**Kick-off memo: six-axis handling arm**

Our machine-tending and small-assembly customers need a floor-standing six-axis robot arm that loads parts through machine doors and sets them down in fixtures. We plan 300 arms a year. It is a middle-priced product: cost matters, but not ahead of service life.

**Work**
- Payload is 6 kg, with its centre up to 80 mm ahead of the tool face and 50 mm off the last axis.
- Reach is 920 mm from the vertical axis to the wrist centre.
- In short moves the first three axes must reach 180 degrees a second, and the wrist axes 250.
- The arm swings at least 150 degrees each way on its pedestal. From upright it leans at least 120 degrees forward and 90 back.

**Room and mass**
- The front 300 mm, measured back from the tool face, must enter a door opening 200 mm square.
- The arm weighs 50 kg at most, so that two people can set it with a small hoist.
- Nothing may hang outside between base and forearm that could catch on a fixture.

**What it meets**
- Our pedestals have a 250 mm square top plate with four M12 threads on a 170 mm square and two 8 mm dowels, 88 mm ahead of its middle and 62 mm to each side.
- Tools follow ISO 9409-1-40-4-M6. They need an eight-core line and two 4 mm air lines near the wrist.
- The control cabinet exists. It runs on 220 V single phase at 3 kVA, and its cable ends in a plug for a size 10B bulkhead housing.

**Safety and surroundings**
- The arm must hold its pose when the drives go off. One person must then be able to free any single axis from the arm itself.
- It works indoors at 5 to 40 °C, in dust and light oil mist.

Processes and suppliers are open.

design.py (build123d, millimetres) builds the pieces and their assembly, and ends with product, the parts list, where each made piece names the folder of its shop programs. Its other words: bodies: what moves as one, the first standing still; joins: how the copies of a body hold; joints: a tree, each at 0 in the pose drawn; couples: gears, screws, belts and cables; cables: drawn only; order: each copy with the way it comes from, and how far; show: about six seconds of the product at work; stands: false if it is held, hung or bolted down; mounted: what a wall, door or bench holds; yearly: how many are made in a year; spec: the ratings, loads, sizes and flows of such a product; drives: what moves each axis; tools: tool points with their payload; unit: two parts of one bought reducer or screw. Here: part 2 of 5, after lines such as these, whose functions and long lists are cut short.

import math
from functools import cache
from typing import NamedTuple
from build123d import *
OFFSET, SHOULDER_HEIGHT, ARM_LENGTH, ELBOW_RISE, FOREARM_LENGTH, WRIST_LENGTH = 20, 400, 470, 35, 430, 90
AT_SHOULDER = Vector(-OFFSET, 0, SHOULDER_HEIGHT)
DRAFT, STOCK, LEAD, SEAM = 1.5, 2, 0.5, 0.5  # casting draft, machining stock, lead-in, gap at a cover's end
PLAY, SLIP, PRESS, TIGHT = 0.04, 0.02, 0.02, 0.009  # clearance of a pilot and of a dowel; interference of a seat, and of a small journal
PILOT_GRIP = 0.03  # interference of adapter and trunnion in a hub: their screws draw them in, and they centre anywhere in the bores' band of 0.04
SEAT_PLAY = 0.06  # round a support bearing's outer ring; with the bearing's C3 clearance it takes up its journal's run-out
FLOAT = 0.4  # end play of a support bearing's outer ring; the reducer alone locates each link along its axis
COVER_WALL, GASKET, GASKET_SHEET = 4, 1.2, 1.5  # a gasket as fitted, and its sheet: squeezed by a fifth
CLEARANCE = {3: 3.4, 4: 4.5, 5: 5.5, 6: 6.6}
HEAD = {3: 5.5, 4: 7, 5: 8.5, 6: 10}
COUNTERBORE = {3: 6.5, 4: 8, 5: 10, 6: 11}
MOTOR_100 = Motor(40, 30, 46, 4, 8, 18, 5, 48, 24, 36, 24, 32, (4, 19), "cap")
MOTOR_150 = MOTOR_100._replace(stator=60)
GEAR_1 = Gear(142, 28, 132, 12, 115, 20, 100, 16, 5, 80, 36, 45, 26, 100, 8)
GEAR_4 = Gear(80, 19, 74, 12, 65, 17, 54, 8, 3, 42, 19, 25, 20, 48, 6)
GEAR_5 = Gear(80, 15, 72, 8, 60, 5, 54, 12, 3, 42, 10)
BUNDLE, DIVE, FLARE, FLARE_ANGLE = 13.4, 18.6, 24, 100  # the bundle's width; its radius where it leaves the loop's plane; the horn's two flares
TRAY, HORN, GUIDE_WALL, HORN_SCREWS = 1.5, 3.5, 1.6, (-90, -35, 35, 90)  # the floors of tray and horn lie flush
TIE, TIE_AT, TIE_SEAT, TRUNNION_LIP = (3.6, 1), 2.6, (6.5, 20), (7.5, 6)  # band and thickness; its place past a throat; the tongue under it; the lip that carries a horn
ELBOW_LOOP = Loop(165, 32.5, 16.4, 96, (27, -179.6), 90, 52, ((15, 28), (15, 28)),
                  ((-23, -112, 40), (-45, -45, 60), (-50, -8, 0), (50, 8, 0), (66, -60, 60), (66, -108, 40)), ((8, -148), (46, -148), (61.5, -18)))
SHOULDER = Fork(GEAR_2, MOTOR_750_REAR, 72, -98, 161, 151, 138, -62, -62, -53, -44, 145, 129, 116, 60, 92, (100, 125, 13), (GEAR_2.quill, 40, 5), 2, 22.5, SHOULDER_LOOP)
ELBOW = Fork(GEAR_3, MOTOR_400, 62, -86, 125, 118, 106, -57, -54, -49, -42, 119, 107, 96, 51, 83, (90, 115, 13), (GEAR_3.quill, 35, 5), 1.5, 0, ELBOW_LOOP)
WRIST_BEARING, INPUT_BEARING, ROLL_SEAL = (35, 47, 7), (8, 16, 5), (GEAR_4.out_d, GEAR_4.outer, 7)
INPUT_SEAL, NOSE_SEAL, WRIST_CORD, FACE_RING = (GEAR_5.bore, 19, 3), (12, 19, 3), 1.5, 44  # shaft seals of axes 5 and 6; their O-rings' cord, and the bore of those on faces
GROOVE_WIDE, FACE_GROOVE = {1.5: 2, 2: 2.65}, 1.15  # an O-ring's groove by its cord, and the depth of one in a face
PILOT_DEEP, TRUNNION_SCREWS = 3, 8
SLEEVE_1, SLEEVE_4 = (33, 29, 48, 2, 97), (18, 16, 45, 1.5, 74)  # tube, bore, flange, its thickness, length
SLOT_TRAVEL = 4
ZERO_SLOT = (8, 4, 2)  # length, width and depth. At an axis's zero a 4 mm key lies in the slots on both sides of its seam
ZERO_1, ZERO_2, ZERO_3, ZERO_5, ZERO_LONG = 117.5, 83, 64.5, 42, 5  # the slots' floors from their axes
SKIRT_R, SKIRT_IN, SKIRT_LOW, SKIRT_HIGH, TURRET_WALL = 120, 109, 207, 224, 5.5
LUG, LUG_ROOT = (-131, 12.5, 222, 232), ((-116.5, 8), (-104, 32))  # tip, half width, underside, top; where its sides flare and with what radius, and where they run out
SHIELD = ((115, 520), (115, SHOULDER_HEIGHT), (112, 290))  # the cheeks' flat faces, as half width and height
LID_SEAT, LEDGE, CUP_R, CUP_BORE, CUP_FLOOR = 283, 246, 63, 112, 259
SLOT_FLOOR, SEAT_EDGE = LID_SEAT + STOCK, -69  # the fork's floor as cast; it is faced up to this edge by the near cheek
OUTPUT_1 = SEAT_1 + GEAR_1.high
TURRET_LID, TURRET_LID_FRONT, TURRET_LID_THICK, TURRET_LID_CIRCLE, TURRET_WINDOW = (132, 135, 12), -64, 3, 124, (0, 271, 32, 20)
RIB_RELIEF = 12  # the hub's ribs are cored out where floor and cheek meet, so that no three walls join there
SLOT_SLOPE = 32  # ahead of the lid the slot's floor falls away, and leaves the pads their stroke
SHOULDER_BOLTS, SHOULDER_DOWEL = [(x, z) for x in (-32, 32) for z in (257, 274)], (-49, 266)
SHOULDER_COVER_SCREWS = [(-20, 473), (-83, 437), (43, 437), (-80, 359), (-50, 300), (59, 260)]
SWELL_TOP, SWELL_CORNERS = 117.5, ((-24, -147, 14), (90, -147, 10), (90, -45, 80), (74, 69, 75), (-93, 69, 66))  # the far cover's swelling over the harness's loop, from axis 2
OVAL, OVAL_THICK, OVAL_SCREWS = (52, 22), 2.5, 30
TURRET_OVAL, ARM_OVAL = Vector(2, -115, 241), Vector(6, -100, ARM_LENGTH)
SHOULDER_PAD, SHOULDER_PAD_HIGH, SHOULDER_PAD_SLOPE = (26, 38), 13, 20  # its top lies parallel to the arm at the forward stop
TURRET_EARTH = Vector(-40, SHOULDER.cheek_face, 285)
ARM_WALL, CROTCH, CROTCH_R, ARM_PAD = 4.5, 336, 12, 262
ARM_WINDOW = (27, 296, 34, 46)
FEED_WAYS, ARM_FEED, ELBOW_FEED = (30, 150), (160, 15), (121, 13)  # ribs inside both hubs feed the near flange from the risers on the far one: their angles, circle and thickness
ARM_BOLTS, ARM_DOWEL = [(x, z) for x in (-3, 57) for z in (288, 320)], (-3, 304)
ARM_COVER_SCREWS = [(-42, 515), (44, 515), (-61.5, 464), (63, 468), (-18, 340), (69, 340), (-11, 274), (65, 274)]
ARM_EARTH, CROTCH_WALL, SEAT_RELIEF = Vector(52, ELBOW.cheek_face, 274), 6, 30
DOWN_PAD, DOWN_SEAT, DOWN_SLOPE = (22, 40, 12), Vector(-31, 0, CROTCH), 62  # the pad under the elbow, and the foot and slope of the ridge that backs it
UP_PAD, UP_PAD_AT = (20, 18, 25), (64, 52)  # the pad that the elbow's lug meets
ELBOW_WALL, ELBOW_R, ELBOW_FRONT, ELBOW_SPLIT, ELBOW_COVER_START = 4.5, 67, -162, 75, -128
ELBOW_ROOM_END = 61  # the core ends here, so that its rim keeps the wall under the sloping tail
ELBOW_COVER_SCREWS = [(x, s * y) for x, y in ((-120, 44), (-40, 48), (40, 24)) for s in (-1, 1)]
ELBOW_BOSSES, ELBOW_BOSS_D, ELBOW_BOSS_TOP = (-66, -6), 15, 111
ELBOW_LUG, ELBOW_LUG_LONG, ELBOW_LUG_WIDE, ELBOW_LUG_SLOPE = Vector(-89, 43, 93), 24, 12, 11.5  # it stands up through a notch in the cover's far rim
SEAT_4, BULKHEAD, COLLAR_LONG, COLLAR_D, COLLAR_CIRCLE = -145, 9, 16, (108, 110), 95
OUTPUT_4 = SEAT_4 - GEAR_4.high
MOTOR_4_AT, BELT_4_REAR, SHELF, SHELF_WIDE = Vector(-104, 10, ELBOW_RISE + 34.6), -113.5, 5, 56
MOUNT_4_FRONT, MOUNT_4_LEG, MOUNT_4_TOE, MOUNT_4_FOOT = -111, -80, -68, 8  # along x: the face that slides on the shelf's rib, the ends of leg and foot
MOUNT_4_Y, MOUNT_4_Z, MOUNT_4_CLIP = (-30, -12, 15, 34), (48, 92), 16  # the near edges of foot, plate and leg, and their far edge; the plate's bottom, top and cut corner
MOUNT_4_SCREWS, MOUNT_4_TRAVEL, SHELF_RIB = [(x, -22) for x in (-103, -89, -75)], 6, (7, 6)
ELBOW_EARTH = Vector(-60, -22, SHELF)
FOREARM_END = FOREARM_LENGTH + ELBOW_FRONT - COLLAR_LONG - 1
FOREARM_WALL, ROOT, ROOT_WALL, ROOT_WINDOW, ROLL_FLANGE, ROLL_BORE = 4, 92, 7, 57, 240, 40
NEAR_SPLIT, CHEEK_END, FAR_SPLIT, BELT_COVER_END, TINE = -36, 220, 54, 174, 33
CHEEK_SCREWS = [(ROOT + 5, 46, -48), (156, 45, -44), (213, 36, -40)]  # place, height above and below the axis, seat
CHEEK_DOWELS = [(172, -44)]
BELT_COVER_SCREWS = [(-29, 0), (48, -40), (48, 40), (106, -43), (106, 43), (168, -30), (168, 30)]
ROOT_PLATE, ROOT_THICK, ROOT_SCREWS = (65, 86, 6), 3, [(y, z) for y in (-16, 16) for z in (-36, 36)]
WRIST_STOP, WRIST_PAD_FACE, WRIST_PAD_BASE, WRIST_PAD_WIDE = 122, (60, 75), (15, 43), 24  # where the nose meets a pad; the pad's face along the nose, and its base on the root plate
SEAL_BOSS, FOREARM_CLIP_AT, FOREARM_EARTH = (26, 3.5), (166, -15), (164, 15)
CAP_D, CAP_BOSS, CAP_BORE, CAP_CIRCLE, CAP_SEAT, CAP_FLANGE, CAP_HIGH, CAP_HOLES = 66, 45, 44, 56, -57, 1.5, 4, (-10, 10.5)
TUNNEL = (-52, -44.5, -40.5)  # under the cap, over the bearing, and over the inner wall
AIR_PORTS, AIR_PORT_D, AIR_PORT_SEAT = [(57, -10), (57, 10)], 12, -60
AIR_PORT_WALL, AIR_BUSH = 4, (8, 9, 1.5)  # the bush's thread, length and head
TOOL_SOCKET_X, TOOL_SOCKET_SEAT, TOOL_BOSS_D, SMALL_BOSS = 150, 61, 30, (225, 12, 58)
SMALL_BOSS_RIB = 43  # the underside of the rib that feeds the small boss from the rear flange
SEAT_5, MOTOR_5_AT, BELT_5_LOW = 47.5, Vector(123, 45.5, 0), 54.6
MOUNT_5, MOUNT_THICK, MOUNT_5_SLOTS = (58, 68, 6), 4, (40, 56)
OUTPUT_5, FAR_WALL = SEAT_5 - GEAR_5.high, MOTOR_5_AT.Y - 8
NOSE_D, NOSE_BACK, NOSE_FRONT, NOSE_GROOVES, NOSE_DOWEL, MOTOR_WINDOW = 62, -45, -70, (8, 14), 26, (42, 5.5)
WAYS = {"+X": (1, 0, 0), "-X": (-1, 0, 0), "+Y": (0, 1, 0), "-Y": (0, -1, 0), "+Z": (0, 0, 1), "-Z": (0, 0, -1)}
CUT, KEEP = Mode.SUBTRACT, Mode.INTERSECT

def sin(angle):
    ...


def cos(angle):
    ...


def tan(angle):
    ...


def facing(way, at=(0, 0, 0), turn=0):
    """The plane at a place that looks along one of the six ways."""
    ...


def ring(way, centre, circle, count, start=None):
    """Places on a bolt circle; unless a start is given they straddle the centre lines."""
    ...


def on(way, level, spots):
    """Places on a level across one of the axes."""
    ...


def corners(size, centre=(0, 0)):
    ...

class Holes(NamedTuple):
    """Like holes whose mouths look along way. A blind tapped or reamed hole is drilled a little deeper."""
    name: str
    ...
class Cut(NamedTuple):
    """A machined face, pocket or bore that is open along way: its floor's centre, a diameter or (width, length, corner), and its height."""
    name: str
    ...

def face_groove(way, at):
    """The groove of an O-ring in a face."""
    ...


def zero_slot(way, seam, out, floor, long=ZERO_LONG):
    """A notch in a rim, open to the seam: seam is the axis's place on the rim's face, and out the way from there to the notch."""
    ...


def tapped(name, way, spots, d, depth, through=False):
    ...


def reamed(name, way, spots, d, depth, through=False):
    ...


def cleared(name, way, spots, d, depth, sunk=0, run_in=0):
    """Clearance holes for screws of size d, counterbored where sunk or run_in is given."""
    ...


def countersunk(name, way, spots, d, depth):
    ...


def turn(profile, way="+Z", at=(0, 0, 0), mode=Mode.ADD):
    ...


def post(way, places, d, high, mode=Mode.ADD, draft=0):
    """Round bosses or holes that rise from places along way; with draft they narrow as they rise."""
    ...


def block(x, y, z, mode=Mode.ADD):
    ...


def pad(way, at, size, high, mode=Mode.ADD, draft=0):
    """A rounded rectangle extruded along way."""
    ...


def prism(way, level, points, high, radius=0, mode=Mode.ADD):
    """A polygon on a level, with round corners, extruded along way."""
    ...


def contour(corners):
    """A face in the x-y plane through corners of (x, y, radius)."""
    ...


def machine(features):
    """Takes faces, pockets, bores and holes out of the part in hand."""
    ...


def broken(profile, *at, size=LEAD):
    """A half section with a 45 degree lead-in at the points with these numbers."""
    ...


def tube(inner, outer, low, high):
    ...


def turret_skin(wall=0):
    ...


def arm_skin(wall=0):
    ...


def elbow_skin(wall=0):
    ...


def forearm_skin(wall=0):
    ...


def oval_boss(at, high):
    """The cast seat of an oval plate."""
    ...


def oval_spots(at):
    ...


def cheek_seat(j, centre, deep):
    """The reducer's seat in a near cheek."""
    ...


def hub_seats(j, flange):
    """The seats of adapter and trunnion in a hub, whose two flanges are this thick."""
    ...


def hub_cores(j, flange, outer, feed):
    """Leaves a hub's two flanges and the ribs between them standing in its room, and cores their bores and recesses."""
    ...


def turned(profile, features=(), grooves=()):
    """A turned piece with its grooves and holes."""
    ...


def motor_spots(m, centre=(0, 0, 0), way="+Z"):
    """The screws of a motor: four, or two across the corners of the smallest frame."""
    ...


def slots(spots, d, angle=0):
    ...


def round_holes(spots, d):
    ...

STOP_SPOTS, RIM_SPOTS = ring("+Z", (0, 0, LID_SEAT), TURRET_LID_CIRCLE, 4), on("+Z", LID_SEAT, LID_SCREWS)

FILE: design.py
LID_FACE = Cut("lid seat", "+Z", (0, SEAT_EDGE + 80, LID_SEAT), (220, 160, 10), STOCK + 1)
TURRET_CUTS = [
    Cut("skirt rim", "-Z", (0, 0, SKIRT_LOW), 260, 7),
    zero_slot("-Z", (0, 0, SKIRT_LOW), "+Y", ZERO_1),
    Cut("hub face", "-Z", (0, 0, OUTPUT_1 - PILOT_DEEP), 2 * CUP_R + 3, STOCK + 1),
    Cut("reducer pilot", "-Z", (0, 0, OUTPUT_1), GEAR_1.out_d, PILOT_DEEP, True),
    Cut("sleeve recess", "-Z", (0, 0, OUTPUT_1 + SLEEVE_1[3]), SLEEVE_1[2], SLEEVE_1[3]),
    cleared("reducer screws", "-Z", ring("-Z", (0, 0, OUTPUT_1), GEAR_1.out_circle, GEAR_1.out_count), 5, CUP_FLOOR - OUTPUT_1),
    Cut("screw seat", "+Z", (0, 0, CUP_FLOOR), CUP_BORE - 1, STOCK + 1),
    LID_FACE,
    tapped("stop screws", "+Z", STOP_SPOTS, 4, 11),
    tapped("lid screws", "+Z", RIM_SPOTS, 4, 9),
    Cut("cheek pad", "+Y", (0, SHOULDER.gap, LEDGE + 30), (260, 60, 10), 50),
    Cut("cable window", "+Y", (TURRET_WINDOW[0], 48, TURRET_WINDOW[1] - 0.5), (TURRET_WINDOW[2], TURRET_WINDOW[3] - 1, 5), SHOULDER.gap - 48),
    tapped("cheek screws", "+Y", on("+Y", SHOULDER.gap, SHOULDER_BOLTS), 6, 13),
    reamed("cheek dowel", "+Y", on("+Y", SHOULDER.gap, [SHOULDER_DOWEL]), 6 - PRESS, 9),
    *cheek_seat(SHOULDER, AT_SHOULDER, 11.2),
    zero_slot("+Y", AT_SHOULDER - (0, SHOULDER.gap, 0), "-X", ZERO_2),
    Cut("oval seat", "-Y", TURRET_OVAL, (70, 34, 11), STOCK + 1),
    tapped("oval screws", "-Y", oval_spots(TURRET_OVAL), 3, 6.5)]


def turret_lug():
    """It meets the stop block. Its sides flare into the turret's wall."""
    (tip, half, low, top), ((flare, radius), (root, wide)) = LUG, LUG_ROOT
    ends = [[(x + lean * (x == tip), y, z + lean * (1 if z == low else -1)) for x, z in ((tip, low), (tip, top), (root, top + 10), (root, low))] for y, lean in ((-wide, 1.2), (0, 0), (wide, 1.2))]
    side = [(tip - 1, half, 0), (flare, half, radius), (root, wide, 0)]
    with BuildPart() as lug:
        add(Solid.make_loft([Wire.make_polygon(points) for points in ends], ruled=True))
        extrude(facing("+Z", (0, 0, low - 1)) * contour([*side, *((x, -y, r) for x, y, r in side[::-1])]), 25, dir=WAYS["+Z"], mode=KEEP)
    return lug.part


def turret_outside():
    with BuildPart() as part:
        add(turret_skin())
        turn([(0, SKIRT_LOW - 5), (2 * SKIRT_R - 2, SKIRT_LOW - 5), (2 * SKIRT_R, SKIRT_HIGH - 2), (2 * SKIRT_R - 2, SKIRT_HIGH - 0.5), (2 * SKIRT_IN, SKIRT_HIGH + 2), (0, SKIRT_HIGH + 2)])
        add(turret_lug())
        oval_boss(TURRET_OVAL, 12)
        prism("+X", -150, [(SHOULDER.gap + STOCK, LEDGE + 3), (125, LEDGE + 1.6), (125, 520), (SHOULDER.gap + STOCK, 520)], 300, mode=CUT)
    return part.part


def slot_slope(below):
    """What lies over the sloping front of the slot's floor."""
    x, z, run = TURRET_LID_FRONT - 4, LID_SEAT - below / cos(SLOT_SLOPE), 30
    return [(x + 4, z + 4 * tan(SLOT_SLOPE)), (x + 4, SLOT_FLOOR + 3), (x - run, SLOT_FLOOR + 3), (x - run, z - run * tan(SLOT_SLOPE))]


def turret_room():
    """The hollow under the fork's floor and in the near cheek's leg, with the hub and its ribs left standing."""
    with BuildPart() as room:
        add(turret_skin(TURRET_WALL))
        block((-150, 150), (-SHOULDER.gap - TURRET_WALL, 150), (LID_SEAT - 5.5, 520), CUT)
        prism("+Y", -SHOULDER.gap - 3, slot_slope(TURRET_WALL), 200, mode=CUT)
        block((-150, 150), (SHOULDER.gap - 7, 150), (LEDGE - 6, 300), CUT)
        post("-Y", [AT_SHOULDER], SHOULDER.gear.outer + 14, 150, CUT)
        block((-150, 150), (-150, 150), (SHOULDER_HEIGHT - 45, 520), CUT)
        post("+Z", [(0, 0, OUTPUT_1 - PILOT_DEEP - STOCK)], 2 * CUP_R, 50, CUT)
        post("-Z", [spot + (0, 0, 1) for spot in STOP_SPOTS + RIM_SPOTS], 13, 20, CUT)
        block((-59, 59), (SHOULDER.gap - 20, SHOULDER.gap), (OUTPUT_1 - 2, 300), CUT)
        for x in (-26, 26):
            with BuildPart(mode=CUT):
                block((x - 3, x + 3), (-150, -40), (OUTPUT_1 + 2, 340))
                post("+X", [(x - 3, -SHOULDER.gap - TURRET_WALL, LID_SEAT - TURRET_WALL)], RIB_RELIEF, 6, CUT)
        post("+Y", oval_spots(TURRET_OVAL), 11, 12, CUT)
        post("-Z", [(0, 0, SKIRT_HIGH - 1)], 2 * SKIRT_IN, SKIRT_HIGH - SKIRT_LOW + 6)
    return room.part


def turret_fork():
    """The gap between the cheeks, with the hub's cup below it and the reducer's pocket beside it."""
    with BuildPart() as gap:
        prism("+X", -150, [(-SHOULDER.gap, SLOT_FLOOR), (100, SLOT_FLOOR), (100, 520), (-SHOULDER.gap, 520)], 300, 4)
        prism("+Y", 2.5 - SHOULDER.gap, slot_slope(0), 160)
        bore = SLEEVE_1[2] - 8
        turn([(0, OUTPUT_1 - 8), (bore, OUTPUT_1 - 8), (bore, CUP_FLOOR + STOCK), (CUP_BORE, CUP_FLOOR + STOCK), (CUP_BORE + 1, SLOT_FLOOR + 1), (0, SLOT_FLOOR + 1)])
        post("+Y", [AT_SHOULDER + (0, SHOULDER.seat + STOCK, 0)], SHOULDER.gear.outer - 2 * STOCK, 30)
        post("+Y", [AT_SHOULDER + (0, TURRET_WALL + 1 - SHIELD[0][0], 0)], SHOULDER.gear.circle - 26, 30, draft=-10)
    return gap.part


def make_turret():
    with BuildPart() as part:
        add(turret_outside())
        add(turret_room(), mode=CUT)
        add(turret_fork(), mode=CUT)
        machine(TURRET_CUTS)
    return part.part


def turret_cover(thick, bore):
    with BuildPart() as part:
        with BuildSketch():
            with Locations((TURRET_LID_FRONT + TURRET_LID[0] / 2, 0)):
                RectangleRounded(*TURRET_LID)
            round_holes([(spot.X, spot.Y) for spot in STOP_SPOTS + RIM_SPOTS], CLEARANCE[4])
            if bore:
                Circle(bore / 2, mode=CUT)
        extrude(amount=thick)
    return part.part


def make_turret_lid():
    return turret_cover(TURRET_LID_THICK, 0)


def make_turret_gasket():
    return turret_cover(GASKET_SHEET, CUP_BORE + 1)


def make_shoulder_pad():
    """A wedge that is bonded to the lid round one of its front screws."""
    (long, wide), rise = SHOULDER_PAD, SHOULDER_PAD[0] / 2 * tan(SHOULDER_PAD_SLOPE)
    with BuildPart() as part:
        prism("+Y", -wide / 2, [(-long / 2, 0), (long / 2, 0), (long / 2, SHOULDER_PAD_HIGH + rise), (-long / 2, SHOULDER_PAD_HIGH - rise)], wide)
        post("+Z", [(0, 0, 0)], COUNTERBORE[4], SHOULDER_PAD_HIGH + rise, CUT)
    return part.part


OVAL_CUTS = [countersunk("screws", "+Z", [Vector(s * OVAL_SCREWS / 2, 0, OVAL_THICK) for s in (-1, 1)], 3, OVAL_THICK)]


def make_oval_plate():
    with BuildPart() as part:
        with BuildSketch():
            Ellipse(OVAL[0] / 2, OVAL[1] / 2)
        extrude(amount=OVAL_THICK)
        machine(OVAL_CUTS)
    return part.part


def cheek_cuts(j, centre, low, bolts, dowel, screws, stud):
    """What is machined on a bolted cheek, whose lower end is at the height low. The bearing centres it; the dowel in its slot only clocks it."""
    thick, centre = j.cheek_face - j.gap, Vector(centre)
    return [Cut("inner face", "-Y", (0, j.gap, low + 130), (280, 330, 10), STOCK + 1),
            Cut("lower end", "-Y", (0, j.cheek_face + STOCK + 1, low - 12), (260, 24, 10), thick + STOCK + 1),
            Cut("bearing seat", "-Y", centre + (0, j.gap + j.bearing[2] + FLOAT, 0), j.bearing[1] + SEAT_PLAY, j.bearing[2] + FLOAT, True),
            Cut("dowel slot", "-Y", (dowel[0], j.gap + 9, dowel[1]), (6 + PLAY, 8, 3), 9),
            Cut("cover face", "+Y", (0, j.cheek_face, low + 130), (280, 330, 10), STOCK + 1),
            cleared("screws", "+Y", on("+Y", j.cheek_face, bolts), 6, thick, 6.5),
            tapped("cover screws", "+Y", on("+Y", j.cheek_face, screws), 4, 10),
            tapped("tray screws", "+Y", [centre + ear for ear in on("+Y", j.cheek_face, j.loop.ears)], 3, 8),
            tapped("earth stud", "+Y", [stud], 4, 9)]


def cheek_casting(skin, j, centre, low, window, pockets):
    """A slice of the skin, with the bearing's bore, a window for the harness and pockets that lighten it."""
    top = j.cheek_face + STOCK
    with BuildPart() as part:
        add(skin)
        prism("+X", -150, [(j.gap - STOCK, low - 2.5), (top, low - 1.5), (top, 600), (j.gap - STOCK, 600)], 300, mode=KEEP)
        post("-Y", [Vector(centre) + (0, top + 1, 0)], j.bearing[1] - 6, 22, CUT, 2)
        pad("-Y", (window[0], top + 1, window[1]), (*window[2:], 7), 22, CUT, 2)
        for x, z, wide, long in pockets:
            pad("-Y", (x, top + 1, z), (wide, long, 6), top + 1 - j.gap - 5, CUT, 3)
    return part.part


def cover_cuts(level, low, screws, grip):
    return [Cut("joint face", "-Y", (0, level, low + 130), (280, 330, 10), STOCK + 1),
            cleared("screws", "+Y", on("+Y", level + grip, screws), 4, grip, run_in=32 - grip)]


def screw_bosses(way, level, screws, d, spine):
    """Leaves a cover's bosses standing in its room; each is webbed to the wall that lies away from the cover's spine."""
    line = Edge.make_line(*on(way, level, spine))
    for spot in on(way, level, screws):
        out = spot - line.closest_points(Vertex(spot))[0]
        with BuildSketch(Plane(spot, x_dir=out, z_dir=WAYS[way])) as foot:
            SlotCenterPoint((10, 0), (0, 0), d)
        extrude(foot.sketch, 40, taper=-2, mode=CUT)


def cover_outside(skin, level, low):
    """What the skin has above a level, from the height low up."""
    with BuildPart() as part:
        add(skin())
        prism("+X", -150, [(level - STOCK, low), (level + 40, low + 1.2), (level + 40, 600), (level - STOCK, 600)], 300, mode=KEEP)
    return part.part


def cover_room(skin, level, low, screws, spine):
    with BuildPart() as room:
        add(skin(COVER_WALL))
        prism("+X", -150, [(level - 4, low + COVER_WALL + 0.2), (level + 36, low + COVER_WALL + 2), (level + 36, 600), (level - 4, 600)], 300, mode=KEEP)
        screw_bosses("+Y", level - 5, screws, 10, spine)
    return room.part


def finished(outside, features, room=None):
    """A casting with its room cored out and its faces and holes machined."""
    with BuildPart() as part:
        add(outside)
        if room:
            add(room, mode=CUT)
        machine(features)
    return part.part


SHOULDER_CHEEK_CUTS = cheek_cuts(SHOULDER, AT_SHOULDER, LEDGE + SEAM, SHOULDER_BOLTS, SHOULDER_DOWEL, SHOULDER_COVER_SCREWS, TURRET_EARTH)
SHOULDER_COVER_GRIP, ARM_COVER_GRIP = 12, 4
SHOULDER_COVER_CUTS = cover_cuts(SHOULDER.cheek_face, LEDGE + SEAM, SHOULDER_COVER_SCREWS, SHOULDER_COVER_GRIP)


def shoulder_cheek_casting():
    return cheek_casting(turret_skin(), SHOULDER, AT_SHOULDER, LEDGE + SEAM, (TURRET_WINDOW[0] + 1, TURRET_WINDOW[1] - 1, TURRET_WINDOW[2] + 10, TURRET_WINDOW[3] + 2),
                         [(4, 274, 41, 30), (-10, 304, 44, 36), (46, 320, 30, 40)])


def make_shoulder_cheek():
    return finished(shoulder_cheek_casting(), SHOULDER_CHEEK_CUTS)


def swelling(wall=0):
    """The swelling of the far cover over the harness's loop; with a wall, the room in it."""
    foot = SHOULDER.cheek_face - STOCK - wall / 2
    with BuildPart() as part:
        with BuildSketch(facing("-Y", AT_SHOULDER + (0, foot, 0))) as plan:
            add(contour(SWELL_CORNERS))
            offset(amount=-wall)
        extrude(plan.sketch, SWELL_TOP - wall - foot, dir=WAYS["+Y"], taper=DRAFT)
        fillet(part.faces().sort_by(Axis.Y)[-1].edges(), 6 - wall)
    return part.part


def shoulder_cover_outside():
    return cover_outside(lambda: turret_skin() + swelling(), SHOULDER.cheek_face, LEDGE + SEAM)


def shoulder_cover_room():
    return cover_room(lambda wall: turret_skin(wall) + swelling(wall), SHOULDER.cheek_face, LEDGE + SEAM, SHOULDER_COVER_SCREWS, [(-OFFSET, SHOULDER_HEIGHT), (0, LEDGE + 40)])


def make_shoulder_cover():
    return finished(shoulder_cover_outside(), SHOULDER_COVER_CUTS, shoulder_cover_room())


# ================================================================ adapters and trunnions of axes 2 and 3
def adapter_profile(j):
    face, pilot = j.seat + j.gear.high, j.motor_face - PILOT_DEEP - 0.5
    seal = face + j.seal[2] + 0.3
    step = j.adapter_circle - HEAD[j.gear.screw] - 2
    rim = [(step, j.adapter_front), (step, j.adapter_rim)] * (j.adapter_rim != j.adapter_front)
    return broken([(j.seal[1], face), (j.gear.out_d, face), (j.gear.out_d, j.adapter_front), *rim, (j.adapter_d, j.adapter_rim), (j.adapter_d, j.near_shoulder),
                   (j.adapter_pilot + PILOT_GRIP, j.near_shoulder), (j.adapter_pilot + PILOT_GRIP, j.motor_face), (j.motor.pilot, j.motor_face), (j.motor.pilot, pilot),
                   (j.seal[1] - 4, pilot), (j.seal[1] - 4, seal), (j.seal[1], seal)], 0, 2, *(k + len(rim) for k in (3, 6, 7)))


def adapter_groove(j):
    """The O-ring's groove round the reducer's output."""
    middle, half = (j.adapter_front + j.seat + j.gear.high) / 2, GROOVE_WIDE[j.cord] / 2
    return tube(j.gear.out_d - 1, j.gear.out_d + 1.6 * j.cord, middle - half, middle + half)


def adapter_cuts(j):
    g, thick = j.gear, j.motor_face - j.seat - j.gear.high
    return [cleared("reducer screws", "+Z", ring("+Z", (0, 0, j.motor_face), g.out_circle, g.out_count), g.screw, thick, g.screw + 0.5),
            tapped("motor screws", "+Z", ring("+Z", (0, 0, j.motor_face), j.motor.circle, 4, 45 - j.motor_turn), j.motor.screw, thick, True),
            cleared("hub screws", "+Z", ring("+Z", (0, 0, j.near_shoulder), j.adapter_circle, g.count), g.screw, j.near_shoulder - j.adapter_rim)]


def trunnion_profile(j):
    """A lip inside its outer end carries the horn."""
    top, bore, pilot, inner = j.hub - 0.5, j.bearing[0], j.trunnion_pilot + PILOT_GRIP, j.far_shoulder - 4
    lip, under = j.passage - 2 * TRUNNION_LIP[0], j.end - TRUNNION_LIP[1]
    return broken([(j.passage, inner), (pilot, inner), (pilot, j.far_shoulder), (j.trunnion_d, j.far_shoulder), (j.trunnion_d, top), (bore + 6, top), (bore + 6, j.gap),
                   (bore + PRESS, j.gap), (bore + PRESS, j.end), (lip, j.end), (lip, under), (j.passage, under)], 0, 1, 4, 8, 9, size=1)


def horn_spots(j, level):
    return [Vector((j.passage / 2 - 3) * cos(angle), (j.passage / 2 - 3) * sin(angle), level) for angle in HORN_SCREWS]


def socket_ways(j, level):
    """Where a motor's rear sockets come up through the trunnion's lip and the horn."""
    return [Vector(j.motor.socket[1], s * j.motor.socket[0], level) for s in (-1, 1) if j.motor.outlet == "rear"]


def trunnion_cuts(j):
    """Its x axis points to the harness's passage. Two jack screws lift it out of the hub."""
    top, size, deep, start = (0, 0, j.hub - 0.5), j.gear.screw, TRUNNION_LIP[1] + 1, j.loop.lean
    flange = j.hub - 0.5 - j.far_shoulder
    return [Cut("harness way", "+Z", (j.passage / 2 - 10.5, 0, j.end - deep), (20, BUNDLE + 3.6, 5), deep),
            *(Cut("socket way", "+Z", spot, ROUND_PLUG[0] + 3, deep) for spot in socket_ways(j, j.end - deep)),
            cleared("hub screws", "+Z", ring("+Z", top, j.trunnion_circle, TRUNNION_SCREWS, start + 180 / TRUNNION_SCREWS), size, flange, size + 0.5),
            tapped("jack screws", "+Z", ring("+Z", top, j.trunnion_circle, 2, start), size, flange, True),
            tapped("horn screws", "+Z", horn_spots(j, j.end), 3, TRUNNION_LIP[1], True)]


def make_shoulder_adapter():
    return turned(adapter_profile(SHOULDER), adapter_cuts(SHOULDER), [adapter_groove(SHOULDER)])


def make_elbow_adapter():
    return turned(adapter_profile(ELBOW), adapter_cuts(ELBOW), [adapter_groove(ELBOW)])


def make_shoulder_trunnion():
    return turned(trunnion_profile(SHOULDER), trunnion_cuts(SHOULDER))


def make_elbow_trunnion():
    return turned(trunnion_profile(ELBOW), trunnion_cuts(ELBOW))


# ================================================================ guides of the harness at axes 2 and 3
def tie_seat():
    """A tongue that leads the bundle down from a throat along +x, with two slots for its tie. The floor's top is z = 0."""
    (long, wide), radius, half = TIE_SEAT, DIVE - ELBOW_LOOP.deep / 2, TIE[0] / 2 + 0.3
    with BuildPart() as seat:
        post("+Y", [(0, -wide / 2, -radius)], 2 * radius, wide)
        block((0, long), (-wide, wide), (-HORN, 0), KEEP)
        block((-1.5, 0), (-wide / 2, wide / 2), (-TRAY, 0))
        for side in (-1, 1):
            block((TIE_AT - half, TIE_AT + half), sorted(side * (BUNDLE / 2 + y) for y in (-0.2, TIE[1] + 0.4)), (-HORN, 0), CUT)
    return seat.part


def horn_throat(j):
    return Pos(j.loop.out - DIVE, 0, HORN)


def tray_throat(j):
    (x, z), heading = j.loop.throat, j.loop.heading
    return facing("+Y", (x, j.cheek_face + TRAY, z), 180 - heading).location


def make_horn(j):
    """It turns with the trunnion, and carries the bundle over the motor's end to the passage. The bundle winds on to one flare or the other."""
    throat, radius = j.loop.out - DIVE, FLARE - GUIDE_WALL / 2
    with BuildPart() as part:
        with BuildSketch():
            Circle(j.loop.horn_d / 2)
            with Locations((throat, 0)):
                Rectangle(j.passage / 2 + 0.5 - throat, TIE_SEAT[1], align=(Align.MIN, Align.CENTER), mode=CUT)
        extrude(amount=HORN)
        add(horn_throat(j) * tie_seat())
        for side in (-1, 1):
            with BuildSketch(Plane.XY.offset(HORN)):
                with BuildLine():
                    flare = CenterArc((throat, side * (BUNDLE / 2 + FLARE)), radius, -90 * side, -FLARE_ANGLE * side)
                trace(line_width=GUIDE_WALL)
                with Locations(flare @ 1 - (flare @ 1 - flare.arc_center).normalized() * GUIDE_WALL / 2):
                    Circle(GUIDE_WALL - 0.05)
            extrude(amount=j.loop.deep)
        post("+Z", [*horn_spots(j, 0)], CLEARANCE[3], HORN, CUT)
        for spot in socket_ways(j, 0):
            post("+Z", [spot], ROUND_PLUG[0] + 3, HORN, CUT)
    return part.part


def tray_room(loop):
    """What the bundle sweeps over the joint's range."""
    throat, along, across = Vector(*loop.throat), Vector(cos(loop.heading), sin(loop.heading)), Vector(-sin(loop.heading), cos(loop.heading)) * BUNDLE / 2
    left, right = ([(*tuple(throat + across * side + along * run)[:2], r) for run, r in ((0, 0), flare)] for side, flare in zip((1, -1), loop.flares))
    with BuildSketch(mode=Mode.PRIVATE) as room:
        add(contour([*right, *loop.rim[::-1], *left[::-1]]))
        Circle(loop.head_r)
    return room.sketch.face()


def make_tray(j):
    """It lies on the far cheek, so that the bundle slides on nylon between smooth walls."""
    loop, plane, room = j.loop, facing("-Y", (0, j.cheek_face, 0)), tray_room(j.loop)
    with BuildPart() as part:
        with BuildSketch(plane) as rim:
            add(room)
            offset(amount=GUIDE_WALL)
        extrude(rim.sketch, TRAY + loop.deep, dir=WAYS["+Y"])
        with BuildSketch(plane) as ears:
            for ear in loop.ears:
                root = room.outer_wire().closest_points(Vertex(*ear, 0))[0]
                SlotCenterPoint(root, ear, 7.5)
        extrude(ears.sketch, TRAY, dir=WAYS["+Y"])
        extrude(plane.offset(-TRAY) * room, loop.deep, dir=WAYS["+Y"], mode=CUT)
        add(tray_throat(j) * Solid.make_box(TIE_SEAT[0], 2 * TIE_SEAT[1], loop.deep + TRAY, Plane((0, -TIE_SEAT[1], -TRAY))), mode=CUT)
        add(tray_throat(j) * tie_seat())
        post("+Y", [plane.origin], loop.horn_d + 2, TRAY, CUT)
        post("+Y", on("+Y", j.cheek_face, loop.ears), CLEARANCE[3], TRAY, CUT)
    return part.part


def make_shoulder_horn():
    return make_horn(SHOULDER)


def make_elbow_horn():
    return make_horn(ELBOW)


def make_shoulder_tray():
    return make_tray(SHOULDER)


def make_elbow_tray():
    return make_tray(ELBOW)


# ================================================================ upper arm
ARM_FLANGE, ELBOW_FLANGE, ARM_TOP = 12, 10, (0, 0, ARM_LENGTH)
ARM_CUTS = [
    *hub_seats(SHOULDER, ARM_FLANGE),
    Cut("oval seat", "-Y", ARM_OVAL, (70, 34, 11), STOCK + 1),
    tapped("oval screws", "-Y", oval_spots(ARM_OVAL), 3, 6.5),
    Cut("cheek pad", "+Y", (27, ELBOW.gap, ARM_PAD + 45), (150, 90, 10), 36),
    tapped("cheek screws", "+Y", on("+Y", ELBOW.gap, ARM_BOLTS), 6, 13),
    reamed("cheek dowel", "+Y", on("+Y", ELBOW.gap, [ARM_DOWEL]), 6 - PRESS, 20, True),
    tapped("pad screw", "+Z", on("+Z", CROTCH, [UP_PAD_AT]), 4, 7),
    *cheek_seat(ELBOW, ARM_TOP, 9.1),
    Cut("seat relief", "+Y", (0, ELBOW.seat - LEAD, ARM_LENGTH), SEAT_RELIEF, LEAD),
    zero_slot("-Y", (0, -SHOULDER.hub, 0), "-X", ZERO_2, ZERO_LONG + 2),
    zero_slot("+Y", (0, -ELBOW.gap, ARM_LENGTH), "+Z", ZERO_3)]
DOWN_WAY = Vector(cos(DOWN_SLOPE), 0, sin(DOWN_SLOPE))

def arm_outside():
    with BuildPart() as part:
        add(arm_skin())
        oval_boss(ARM_OVAL, 3)
        prism("+X", -150, [(ELBOW.gap + STOCK, ARM_PAD + 2), (110, ARM_PAD + 0.6), (110, 600), (ELBOW.gap + STOCK, 600)], 300, mode=CUT)
    return part.part


def arm_room():
    with BuildPart() as room:
        add(arm_skin(ARM_WALL))
        prism("+X", -150, [(-ELBOW.gap - ARM_WALL, CROTCH - CROTCH_WALL), (130, CROTCH - CROTCH_WALL), (130, 600), (-ELBOW.gap - ARM_WALL, 600)], 300, CROTCH_R + 4, CUT)
        block((-150, 150), (ELBOW.gap - 6, 150), (ARM_PAD - 6, CROTCH + 20), CUT)
        for x in {x for x, _ in ARM_BOLTS}:
            pad("+Y", (x, ELBOW.gap - 20, 308), (16, 58, 7), 20, CUT)
        post("-Y", [ARM_TOP], ELBOW.gear.outer + 12, 150, CUT)
        block((-150, 150), (-150, 150), (ARM_LENGTH - 40, 600), CUT)
        for z in (130, 200):
            with BuildPart(mode=CUT):
                block((-100, 100), (-100, 100), (z - 2.5, z + 2.5))
                pad("+Z", (23, 0, z - 3), (70, 112, 20), 6, CUT)
        hub_cores(SHOULDER, ARM_FLANGE, SHOULDER.adapter_d + 8, ARM_FEED)
        pad("+Y", (ARM_WINDOW[0], ELBOW.gap - 10, ARM_WINDOW[1]), (*ARM_WINDOW[2:], 8), 14)
    return room.part


def arm_fork():
    with BuildPart() as gap:
        prism("+X", -150, [(-ELBOW.gap, CROTCH), (130, CROTCH), (130, 600), (-ELBOW.gap, 600)], 300, CROTCH_R)
        post("+Y", [(0, ELBOW.seat + STOCK, ARM_LENGTH)], ELBOW.gear.outer - 2 * STOCK, 30)
        foot, top, wide = DOWN_SEAT - DOWN_WAY * 1, DOWN_SEAT + DOWN_WAY * (DOWN_PAD[0] + 1), DOWN_PAD[1] + 4
        prism("+Y", -wide / 2, [(foot.X, foot.Z), (top.X, top.Z), (top.X + 4, top.Z), (top.X + 6, foot.Z)], wide, mode=CUT)
    return gap.part


def make_upper_arm():
    with BuildPart() as part:
        add(arm_outside())
        add(arm_room(), mode=CUT)
        add(arm_fork(), mode=CUT)
        machine(ARM_CUTS)
    return part.part


ELBOW_CHEEK_CUTS = cheek_cuts(ELBOW, ARM_TOP, ARM_PAD + SEAM, ARM_BOLTS, ARM_DOWEL, ARM_COVER_SCREWS, ARM_EARTH)
ARM_COVER_CUTS = cover_cuts(ELBOW.cheek_face, ARM_PAD + SEAM, ARM_COVER_SCREWS, ARM_COVER_GRIP)


def elbow_cheek_casting():
    return cheek_casting(arm_skin(), ELBOW, ARM_TOP, ARM_PAD + SEAM, (ARM_WINDOW[0], ARM_WINDOW[1] - 1, ARM_WINDOW[2], ARM_WINDOW[3] - 2), [(23, 362, 60, 56)])


def make_elbow_cheek():
    return finished(elbow_cheek_casting(), ELBOW_CHEEK_CUTS)


def arm_cover_outside():
    return cover_outside(arm_skin, ELBOW.cheek_face, ARM_PAD + SEAM)


def arm_cover_room():
    return cover_room(arm_skin, ELBOW.cheek_face, ARM_PAD + SEAM, ARM_COVER_SCREWS, [(0, ARM_LENGTH), (ARM_WINDOW[0], ARM_PAD)])


def make_arm_cover():
    return finished(arm_cover_outside(), ARM_COVER_CUTS, arm_cover_room())


# ================================================================ elbow
ROLL_AXIS = Vector(0, 0, ELBOW_RISE)
ELBOW_CUTS = [
    *[Cut("hub face", way, Vector(WAYS[way]) * ELBOW.hub, 2 * ELBOW_R + 6, STOCK + 1) for way in ("-Y", "+Y")],
    *hub_seats(ELBOW, ELBOW_FLANGE),
    zero_slot("-Y", (0, -ELBOW.hub, 0), "+Z", ZERO_3),
    Cut("front face", "-X", ROLL_AXIS + (ELBOW_FRONT, 0, 0), 126, 7),
    Cut("reducer seat", "-X", ROLL_AXIS + (SEAT_4, 0, 0), GEAR_4.outer, SEAT_4 - ELBOW_FRONT, True),
    Cut("reducer way", "-X", ROLL_AXIS + (SEAT_4 + BULKHEAD + 1, 0, 0), GEAR_4.cover_d + 1, BULKHEAD + 1),
    tapped("reducer screws", "-X", ring("-X", ROLL_AXIS + (SEAT_4, 0, 0), GEAR_4.circle, GEAR_4.count), 3, BULKHEAD, True),
    tapped("collar screws", "-X", ring("-X", ROLL_AXIS + (ELBOW_FRONT, 0, 0), COLLAR_CIRCLE, 6), 4, 10),
    reamed("collar dowel", "-X", [ROLL_AXIS + (ELBOW_FRONT, COLLAR_CIRCLE / 2, 0)], 4 - PRESS, 6),
    Cut("cover face", "+Z", (ELBOW_COVER_START + 105, 0, ELBOW_SPLIT), (210, 180, 10), 28, island=((ELBOW_LUG_LONG, 20, 3), (ELBOW_LUG.X - ELBOW_COVER_START - 105, ELBOW_LUG.Y + 10))),
    Cut("motor shelf", "+Z", (MOUNT_4_FRONT + 30, 0, SHELF), (60, 74, 8), SHELF_RIB[1] + 1),
    tapped("earth stud", "+Z", [ELBOW_EARTH], 4, 9, True),
    tapped("cover screws", "+Z", on("+Z", ELBOW_SPLIT, ELBOW_COVER_SCREWS), 4, 9),
    tapped("motor screws", "+Z", on("+Z", SHELF, MOUNT_4_SCREWS), 4, 9, True)]


def elbow_outside():
    with BuildPart() as part:
        add(elbow_skin())
        steps = [(y, ELBOW_COVER_START + stock, ELBOW_SPLIT + stock) for y, stock in ((-70, 1.5), (0, 3.2), (70, 1.5))]
        add(Solid.make_loft([Wire.make_polygon(on("+Y", y, [(x, z), (100, z), (100, 130), (x, 130)])) for y, x, z in steps], ruled=True), mode=CUT)
        wide = ELBOW.hub + STOCK
        turn([(0, -wide), (2 * ELBOW_R - 1.5, -wide), (2 * ELBOW_R + 1.5, 0), (2 * ELBOW_R - 1.5, wide), (0, wide)], "+Y")
        (x, y, z), half = ELBOW_LUG, ELBOW_LUG_LONG / 2 + STOCK
        lug = [[(x + side * (half - lean), at, high) for side, high in ((-1, ELBOW_SPLIT - 9 + lean), (1, ELBOW_SPLIT - 9 + lean), *((s, z + s * half * tan(ELBOW_LUG_SLOPE) + 0.2 - lean) for s in (1, -1)))]
               for at, lean in ((y - 6, 0), (y + ELBOW_LUG_WIDE, 0.4))]
        add(Solid.make_loft([Wire.make_polygon(points) for points in lug], ruled=True))
    return part.part


def elbow_room():
    with BuildPart() as room:
        add(elbow_skin(ELBOW_WALL))
        block((-200, SEAT_4 + BULKHEAD), (-80, 80), (-80, 130), CUT)
        block((ELBOW_ROOM_END, 100), (-80, 80), (-80, 130), CUT)
        block((ELBOW_COVER_START - 3, 100), (-80, 80), (ELBOW_SPLIT - 6, 130), CUT)
        post("-Z", on("-Z", ELBOW_SPLIT, ELBOW_COVER_SCREWS), 12, 15, CUT)
        post("+Y", [(0, -45, 0)], 2 * (ELBOW_R - ELBOW_WALL), 90)
        rib, pad_y = MOUNT_4_FRONT - SHELF_RIB[0], (-SHELF_WIDE / 2, SHELF_WIDE / 2)
        block((rib, -53), (-80, 80), (SHELF - 9, SHELF - 2), CUT)
        block((rib, -55), pad_y, (SHELF - 3, SHELF + STOCK), CUT)
        block((rib, MOUNT_4_FRONT + STOCK), pad_y, (SHELF, SHELF + SHELF_RIB[1]), CUT)
        hub_cores(ELBOW, ELBOW_FLANGE, 2 * ELBOW_R - 3, ELBOW_FEED)
        pad("+Z", (-51, 0, ELBOW_SPLIT - 10), (150, 75, 12), 30)
        bore, seat = GEAR_4.cover_d - 4, GEAR_4.outer - 2 * STOCK
        turn([(0, SEAT_4 + BULKHEAD + 1), (bore, SEAT_4 + BULKHEAD + 1), (bore, SEAT_4 - STOCK), (seat, SEAT_4 - STOCK), (seat, ELBOW_FRONT - 8), (0, ELBOW_FRONT - 8)], "+X", ROLL_AXIS)
    return room.part


def make_elbow_housing():
    with BuildPart() as part:
        add(elbow_outside())
        add(elbow_room(), mode=CUT)
        machine(ELBOW_CUTS)
    return part.part


ELBOW_COVER_GRIP = 4
ELBOW_COVER_CUTS = [
    Cut("joint face", "-Z", (-30, 0, ELBOW_SPLIT), (240, 150, 10), STOCK + 1),
    cleared("screws", "+Z", on("+Z", ELBOW_SPLIT + ELBOW_COVER_GRIP, ELBOW_COVER_SCREWS), 4, ELBOW_COVER_GRIP, run_in=22),
    Cut("boss faces", "+Z", (-36, 0, ELBOW_BOSS_TOP), (100, 30, 11), STOCK + 1),
    tapped("accessory holes", "+Z", on("+Z", ELBOW_BOSS_TOP, [(x, 0) for x in ELBOW_BOSSES]), 6, 7)]


def lug_notch(wall):
    """Takes the room for the housing's lug out of the cover, or with a wall round it out of the cover's room."""
    gap = 1.2 + wall
    pad("+Z", (ELBOW_LUG.X, ELBOW_LUG.Y + 15, ELBOW_SPLIT - 5), (ELBOW_LUG_LONG + 2 * gap, 30 + 2 * gap, 3 + gap), 40, CUT, -DRAFT)


def elbow_cover_room():
    start = ELBOW_COVER_START + SEAM
    with BuildPart() as room:
        add(elbow_skin(COVER_WALL))
        prism("+Y", -80, [(start + 4.2, ELBOW_SPLIT - 4), (start + 5.4, 120), (100, 120), (100, ELBOW_SPLIT - 4)], 160, mode=KEEP)
        screw_bosses("+Z", ELBOW_SPLIT - 5, ELBOW_COVER_SCREWS, 11, [(start, 0), (0, 0)])
        lug_notch(COVER_WALL + 0.5)
    return room.part


def elbow_cover_outside():
    start = ELBOW_COVER_START + SEAM
    with BuildPart() as part:
        add(elbow_skin())
        prism("+Y", -80, [(start, ELBOW_SPLIT - STOCK), (start + 1, 120), (100, 120), (100, ELBOW_SPLIT - STOCK)], 160, mode=KEEP)
        post("+Z", [(x, 0, ELBOW_BOSS_TOP - 11) for x in ELBOW_BOSSES], ELBOW_BOSS_D + 1, 11 + STOCK, draft=3)
        lug_notch(0)
    return part.part


def make_elbow_cover():
    return finished(elbow_cover_outside(), ELBOW_COVER_CUTS, elbow_cover_room())


MOUNT_4_CUTS = [Cut("motor pilot", "+X", (MOUNT_4_FRONT, MOTOR_4_AT.Y, MOTOR_4_AT.Z), MOTOR_150.pilot, MOTOR_4_AT.X - MOUNT_4_FRONT, True),
                tapped("motor screws", "+X", motor_spots(MOTOR_150, MOTOR_4_AT, "-X"), 4, MOTOR_4_AT.X - MOUNT_4_FRONT, True),
                *(Cut("slot", "-Z", spot, (CLEARANCE[4], CLEARANCE[4] + MOUNT_4_TRAVEL, 2.2), MOUNT_4_FOOT + 1) for spot in on("-Z", SHELF + MOUNT_4_FOOT + 1, MOUNT_4_SCREWS))]


def mount_4_steps():
    """The axis 4 mount from behind, as (face, how far back it reaches): the foot, the foot with the leg, and those with the motor's plate."""
    (toe, plate, leg, far), (low, top), sole = MOUNT_4_Y, MOUNT_4_Z, SHELF + MOUNT_4_FOOT
    foot, heel = [(toe, sole, 0), (toe, SHELF, 0), (far, SHELF, 0)], (leg, sole, 8)
    steps = (([*foot, (far, sole, 0)], MOUNT_4_TOE), ([*foot, (far, low, 0), (leg, low, 0), heel], MOUNT_4_LEG),
             ([*foot, (far, top - MOUNT_4_CLIP, 4), (far - MOUNT_4_CLIP, top, 4), (plate, top, 4), (plate, low, 4), (leg, low, 8), heel], MOTOR_4_AT.X))
    return [(facing("+X", (MOUNT_4_FRONT, 0, 0)) * contour(corners), end) for corners, end in steps]


def make_axis_4_mount():
    """It slides across the shelf along the rib, 3 each way, which moves the pulleys' centres by 0.8. Its three screws are reached from above, beside the motor.
    The thick leg takes the motor's heat to the housing, through heat-sink paste on both joints; the open side lets it off the harness."""
    with BuildPart() as part:
        for face, end in mount_4_steps():
            extrude(face, end - MOUNT_4_FRONT, dir=WAYS["+X"])
        machine(MOUNT_4_CUTS)
    return part.part


COLLAR_PROFILE = broken([(GEAR_4.outer, 0), (COLLAR_D[1], 0), (COLLAR_D[0], COLLAR_LONG), (GEAR_4.outer, COLLAR_LONG)], 0, 2, 3)
COLLAR_CUTS = [cleared("screws", "+Z", ring("+Z", (0, 0, COLLAR_LONG), COLLAR_CIRCLE, 6), 4, COLLAR_LONG, 8),
               reamed("dowel", "+Z", [Vector(COLLAR_CIRCLE / 2, 0, COLLAR_LONG)], 4 + SLIP, COLLAR_LONG, True),
               Cut("zero slot", "-X", (ZERO_SLOT[2] - COLLAR_D[0] / 2, 0, COLLAR_LONG), (ZERO_SLOT[1], 2 * ZERO_SLOT[0], 1.9), 5)]


def make_roll_collar():
    return turned(COLLAR_PROFILE, COLLAR_CUTS)


# ================================================================ forearm
ROLL_FACE = FOREARM_LENGTH + OUTPUT_4
CHEEK_SPOTS = [[Vector(x, seat, s * z) for s in (-1, 1)] for x, z, seat in CHEEK_SCREWS]
CHEEK_BOSSES = [(spot.X, spot.Z) for pair in CHEEK_SPOTS for spot in pair]
MOUNT_5_SPOTS = on("+Y", MOTOR_5_AT.Y, corners(MOUNT_5_SLOTS, (MOTOR_5_AT.X, 0)))
ROLL_SEAT_D, SEAL_5 = GEAR_4.out_circle + 10, SEAT_5 - 0.3
FOREARM_CUTS = [
    Cut("rear face", "+X", (FOREARM_END, 0, 0), 126, 7),
    Cut("reducer pilot", "+X", (ROLL_FACE, 0, 0), GEAR_4.out_d, FOREARM_END - ROLL_FACE, True),
    Cut("sleeve recess", "+X", (ROLL_FACE - SLEEVE_4[3], 0, 0), SLEEVE_4[2], SLEEVE_4[3]),
    Cut("harness bore", "+X", (ROLL_FLANGE - STOCK - 1, 0, 0), ROLL_BORE, ROLL_FACE - ROLL_FLANGE + STOCK),
    cleared("reducer screws", "+X", ring("+X", (ROLL_FACE, 0, 0), GEAR_4.out_circle, GEAR_4.out_count), 3, ROLL_FACE - ROLL_FLANGE),
    Cut("cheek face", "-Y", (CHEEK_END - 75, NEAR_SPLIT, 0), (150, 140, 10), 24),
    Cut("reducer pilot", "-Y", (0, SEAT_5 - SEAL_BOSS[1], 0), GEAR_5.outer, SEAT_5 - SEAL_BOSS[1] - TINE, True),
    Cut("reducer seat", "-Y", (0, SEAT_5, 0), GEAR_5.outer, SEAL_BOSS[1], island=(SEAL_BOSS[0], (0, 0))),
    face_groove("-Y", (0, SEAT_5, 0)),
    Cut("seal seat", "-Y", (0, SEAL_5, 0), INPUT_SEAL[1], SEAL_5 - SEAT_5 + SEAL_BOSS[1], True),
    Cut("bearing seat", "-Y", (0, SEAT_5 + INPUT_BEARING[2], 0), INPUT_BEARING[1] - TIGHT, SEAT_5 + INPUT_BEARING[2] - SEAL_5, True),
    zero_slot("-Y", (0, TINE, 0), "-Z", ZERO_5),
    Holes("input shaft", "-Y", [Vector(0, SEAT_5, 0)], 13, FAR_SPLIT - SEAT_5),
    tapped("cheek screws", "-Y", on("-Y", NEAR_SPLIT, CHEEK_BOSSES), 4, 9.5),
    reamed("cheek dowels", "-Y", on("-Y", NEAR_SPLIT, CHEEK_DOWELS), 4 - PRESS, 6),
    Cut("zero slot", "-Y", (FOREARM_END, ZERO_SLOT[2] - COLLAR_D[0] / 2, 0), (2 * ZERO_SLOT[0], ZERO_SLOT[1], 1.9), 5),
    Cut("cover face", "+Y", (BELT_COVER_END - 120, FAR_SPLIT, 0), (240, 140, 10), 18),
    Cut("motor seat", "+Y", MOTOR_5_AT, (MOUNT_5[0] + SLOT_TRAVEL + 2, MOUNT_5[1] + 2, 7), FAR_SPLIT - MOTOR_5_AT.Y),
    cleared("reducer screws", "+Y", ring("+Y", (0, FAR_SPLIT, 0), GEAR_5.circle, GEAR_5.count), 3, FAR_SPLIT - SEAT_5, 3.5),
    tapped("motor screws", "+Y", MOUNT_5_SPOTS, 4, 8, True),
    tapped("cover screws", "+Y", on("+Y", FAR_SPLIT, BELT_COVER_SCREWS[:1]), 3, FAR_SPLIT - SEAT_5, True),
    tapped("cover screws", "+Y", on("+Y", FAR_SPLIT, BELT_COVER_SCREWS[1:]), 3, 7),
    tapped("clip screw", "+Y", on("+Y", FAR_SPLIT, [FOREARM_CLIP_AT]), 5, FAR_SPLIT - FAR_WALL, True),
    tapped("earth stud", "+Y", on("+Y", FAR_SPLIT, [FOREARM_EARTH]), 4, FAR_SPLIT - FAR_WALL, True),
    tapped("root plate screws", "-X", on("-X", ROOT, ROOT_SCREWS), 3, ROOT_WALL, True),
    Cut("socket seat", "+Z", (TOOL_SOCKET_X, 0, TOOL_SOCKET_SEAT), TOOL_BOSS_D + 6, 3),
    tapped("tool socket", "+Z", [Vector(TOOL_SOCKET_X, 0, TOOL_SOCKET_SEAT)], 16, 11, True),
    Cut("boss face", "+Z", (SMALL_BOSS[0], 0, SMALL_BOSS[2]), SMALL_BOSS[1] + 10, 3),
    tapped("accessory hole", "+Z", [Vector(SMALL_BOSS[0], 0, SMALL_BOSS[2])], 4, 6)]


def forearm_outside():
    with BuildPart() as part:
        add(forearm_skin())
        for x, d, top in ((TOOL_SOCKET_X, TOOL_BOSS_D, TOOL_SOCKET_SEAT), SMALL_BOSS):
            turn([(0, top - 9), (d + 8, top - 9), (d, top + 1.6), (0, top + 2.8)], at=(x, 0, 0))
        prism("+Z", -80, [(-60, NEAR_SPLIT - STOCK), (CHEEK_END - 2, NEAR_SPLIT - STOCK), (CHEEK_END - 0.6, -80), (-60, -80)], 160, mode=CUT)
        prism("+Z", -80, [(-60, FAR_SPLIT + STOCK), (BELT_COVER_END - 2, FAR_SPLIT + STOCK), (BELT_COVER_END - 0.6, 80), (-60, 80)], 160, mode=CUT)
        pad("-Y", (66, FAR_SPLIT + 3, 0), (42, 66, 9), FAR_SPLIT + 3 - TINE - 5, CUT, 3)
        pad("-Y", (MOTOR_5_AT.X, FAR_SPLIT + 3, 0), (MOUNT_5[0], MOUNT_5[1] - 3, 7), FAR_SPLIT + 3 - MOTOR_5_AT.Y - STOCK, CUT, 3)
    return part.part


def forearm_room():
    with BuildPart() as room:
        add(forearm_skin(FOREARM_WALL))
        block((ROOT + ROOT_WALL, ROLL_FLANGE + 3), (-80, 80), (-80, 80), KEEP)
        block((0, BELT_COVER_END + 5), (FAR_WALL, 80), (-80, 80), CUT)
        block((0, CHEEK_END + 5), (-80, NEAR_SPLIT + 6), (-80, 80), CUT)
        post("+Y", on("+Y", NEAR_SPLIT, CHEEK_BOSSES + CHEEK_DOWELS), 11, 14, CUT)
        post("+X", [(ROLL_FLANGE - STOCK, 0, 0)], ROLL_SEAT_D - 2, 10, CUT)
        post("+Z", [(TOOL_SOCKET_X, 0, TOOL_SOCKET_SEAT - 11)], TOOL_BOSS_D - 4, 11, CUT)
        with BuildSketch(Plane.XY.offset(SMALL_BOSS_RIB)) as rib:
            SlotCenterPoint((ROLL_FLANGE, 0), (SMALL_BOSS[0], 0), SMALL_BOSS[1])
        extrude(rib.sketch, SMALL_BOSS[2] - SMALL_BOSS_RIB, mode=CUT)
        prism("+Y", NEAR_SPLIT - 6, [(ROOT + 10, -38), (180, -37), (206, -26), (206, 26), (180, 37), (ROOT + 10, 38)], 14, 8)
        pad("+Y", (MOTOR_5_AT.X, MOTOR_5_AT.Y - 10, 0), (MOTOR_100.frame + SLOT_TRAVEL + 2, MOTOR_100.frame + 4, 4), 16)
        pad("+X", (ROOT - 2, 0, 0), (ROOT_WINDOW, ROOT_WINDOW, 14), ROOT_WALL + 4)
        post("+X", [(ROLL_FLANGE - 5, 0, 0)], ROLL_BORE - 2 * STOCK, 25)
    return room.part


def forearm_fork():
    with BuildPart() as gap:
        prism("+Z", -80, [(-70, -60), (ROOT, -60), (ROOT, TINE), (-70, TINE)], 160, 1)
        post("-Y", [(0, SEAT_5 - STOCK, 0)], GEAR_5.outer - 2 * STOCK, 20)
        post("-Y", [(0, SEAT_5, 0)], SEAL_BOSS[0] + 2 * STOCK, SEAL_BOSS[1] + STOCK, CUT)
    return gap.part


def make_forearm():
    with BuildPart() as part:
        add(forearm_outside())
        add(forearm_room(), mode=CUT)
        add(forearm_fork(), mode=CUT)
        post("-X", [(ROLL_FLANGE, 0, 0)], ROLL_SEAT_D, STOCK + 1, CUT)
        machine(FOREARM_CUTS)
    return part.part


def make_root_plate():
    with BuildPart() as part:
        with BuildSketch():
            with Locations((-2, 0)):
                RectangleRounded(*ROOT_PLATE)
            round_holes(ROOT_SCREWS, CLEARANCE[3])
        extrude(amount=ROOT_THICK)
    return part.part


def make_wrist_pad():
    """Its outline is in the wrist's x and z. The nose lies along its face at the end of axis 5; its base is bonded to the root plate."""
    lean, side, base = 180 - WRIST_STOP, NOSE_D / 2, ROOT - ROOT_THICK
    face = [(along * cos(lean) + side * sin(lean), along * sin(lean) - side * cos(lean)) for along in WRIST_PAD_FACE]
    with BuildPart() as part:
        with BuildSketch():
            Polygon(*face[::-1], *[(base, z) for z in WRIST_PAD_BASE], align=None)
        extrude(amount=WRIST_PAD_WIDE / 2, both=True)
    return part.part


MOUNT_5_CUTS = [tapped("motor screws", "+Z", motor_spots(MOTOR_100, (0, 0, MOUNT_THICK)), 4, MOUNT_THICK, True)]


def make_axis_5_mount():
    with BuildPart() as part:
        with BuildSketch():
            RectangleRounded(*MOUNT_5)
            Circle(MOTOR_100.pilot / 2 + 0.15, mode=CUT)
            slots(corners(MOUNT_5_SLOTS), 4)
        extrude(amount=MOUNT_THICK)
        machine(MOUNT_5_CUTS)
    return part.part


CAP_SPOTS = ring("-Y", (0, CAP_SEAT, 0), CAP_CIRCLE, 16)
WRIST_CHEEK_CUTS = [
    Cut("joint face", "+Y", (85, NEAR_SPLIT, 0), (300, 150, 10), STOCK + 1),
    Cut("bearing seat", "+Y", (0, NEAR_SPLIT - WRIST_BEARING[2] - FLOAT, 0), WRIST_BEARING[1] + SEAT_PLAY, WRIST_BEARING[2] + FLOAT, True),
    Cut("dowel slot", "+Y", on("+Y", NEAR_SPLIT - 5.5, CHEEK_DOWELS)[0], (6, 4 + PLAY, 2), 5.5),
    Cut("cap recess", "-Y", (0, CAP_SEAT, 0), CAP_D + 1, 6),
    Cut("cap bore", "-Y", (0, TUNNEL[0] + 1, 0), CAP_BORE, TUNNEL[0] + 1 - CAP_SEAT),
    tapped("cap screws", "-Y", CAP_SPOTS, 3, TUNNEL[0] - CAP_SEAT, True),
    Holes("air outlets", "-Y", on("-Y", AIR_PORT_SEAT, AIR_PORTS), AIR_BUSH[0] + 0.5, AIR_PORT_WALL, sink=(AIR_PORT_D + 0.5, 0, 3)),
    *[cleared("screws", "-Y", pair, 4, NEAR_SPLIT - pair[0].Y, run_in=14) for pair in CHEEK_SPOTS]]


def wrist_cheek_outside():
    with BuildPart() as part:
        add(forearm_skin())
        prism("+Z", -80, [(-60, NEAR_SPLIT + STOCK), (CHEEK_END - SEAM, NEAR_SPLIT + STOCK), (CHEEK_END - SEAM - 1, -70), (-60, -70)], 160, mode=KEEP)
    return part.part


def wrist_cheek_room():
    """Open toward the forearm, and a closed tunnel from there to the axis."""
    with BuildPart() as room:
        add(forearm_skin(FOREARM_WALL))
        prism("+Z", -80, [(-60, TUNNEL[2]), (ROOT + 10, TUNNEL[2]), (ROOT + 10, NEAR_SPLIT + 4), (CHEEK_END - 5, NEAR_SPLIT + 4), (CHEEK_END - 6, -70), (-60, -70)], 160, mode=KEEP)
        post("-Y", [(0, TUNNEL[0], 0)], CAP_D + 6, 10, CUT)
        post("+Y", [(0, TUNNEL[1], 0)], WRIST_BEARING[1] + 9, 10, CUT)
        post("-Y", on("-Y", NEAR_SPLIT + 5, CHEEK_BOSSES + CHEEK_DOWELS), 12, 35, CUT)
        pad("-Y", (AIR_PORTS[0][0], AIR_PORT_SEAT + AIR_PORT_WALL, 0), (16, 36, 6), AIR_PORT_WALL, CUT)
        turn([(0, NEAR_SPLIT + 4), (WRIST_BEARING[1] - 4, NEAR_SPLIT + 4), (WRIST_BEARING[1] - 4, TUNNEL[1] - 1), (CAP_BORE - 4, TUNNEL[1] - 1), (CAP_BORE - 4, -64), (0, -64)], "+Y")
    return room.part


def make_wrist_cheek():
    with BuildPart() as part:
        add(wrist_cheek_outside())
        add(wrist_cheek_room(), mode=CUT)
        machine(WRIST_CHEEK_CUTS)
    return part.part


BELT_COVER_GRIP = 7
BELT_COVER_CUTS = [Cut("joint face", "-Y", (65, FAR_SPLIT, 0), (260, 140, 10), STOCK + 1),
                   cleared("screws", "+Y", on("+Y", FAR_SPLIT + BELT_COVER_GRIP, BELT_COVER_SCREWS), 3, BELT_COVER_GRIP, run_in=9)]


def belt_cover_room():
    end = BELT_COVER_END - SEAM
    with BuildPart() as room:
        add(forearm_skin(COVER_WALL - 0.5))
        prism("+Z", -80, [(-60, FAR_SPLIT - 4), (end - 3.5, FAR_SPLIT - 4), (end - 4.7, 80), (-60, 80)], 160, mode=KEEP)
        screw_bosses("+Y", FAR_SPLIT - 5, BELT_COVER_SCREWS, 9, [(0, 0), (end, 0)])
    return room.part


def belt_cover_outside():
    end = BELT_COVER_END - SEAM
    with BuildPart() as part:
        add(forearm_skin())
        prism("+Z", -80, [(-60, FAR_SPLIT - STOCK), (end, FAR_SPLIT - STOCK), (end - 0.8, 80), (-60, 80)], 160, mode=KEEP)
    return part.part


def make_belt_cover():
    return finished(belt_cover_outside(), BELT_COVER_CUTS, belt_cover_room())


CAP_PROFILE = broken([(0, -3), (CAP_BORE - 0.2, -3), (CAP_BORE - 0.2, 0), (CAP_D, 0), (CAP_D, CAP_FLANGE), (CAP_BOSS, CAP_FLANGE), (CAP_BOSS, CAP_HIGH), (0, CAP_HIGH)], 1, 6)
CAP_CUTS = [cleared("screws", "+Z", ring("+Z", (0, 0, CAP_FLANGE), CAP_CIRCLE, len(CAP_SPOTS)), 3, CAP_FLANGE),
            Holes("face holes", "+Z", on("+Z", CAP_HIGH, [(CAP_HOLES[0], s * CAP_HOLES[1]) for s in (-1, 1)]), 3, 4, through=False)]


def make_axis_5_cap():
    return turned(CAP_PROFILE, CAP_CUTS)


FLAT, FLAT_START = 0.5, 4  # the driving flat on small shafts: its depth, and its start from a motor's face
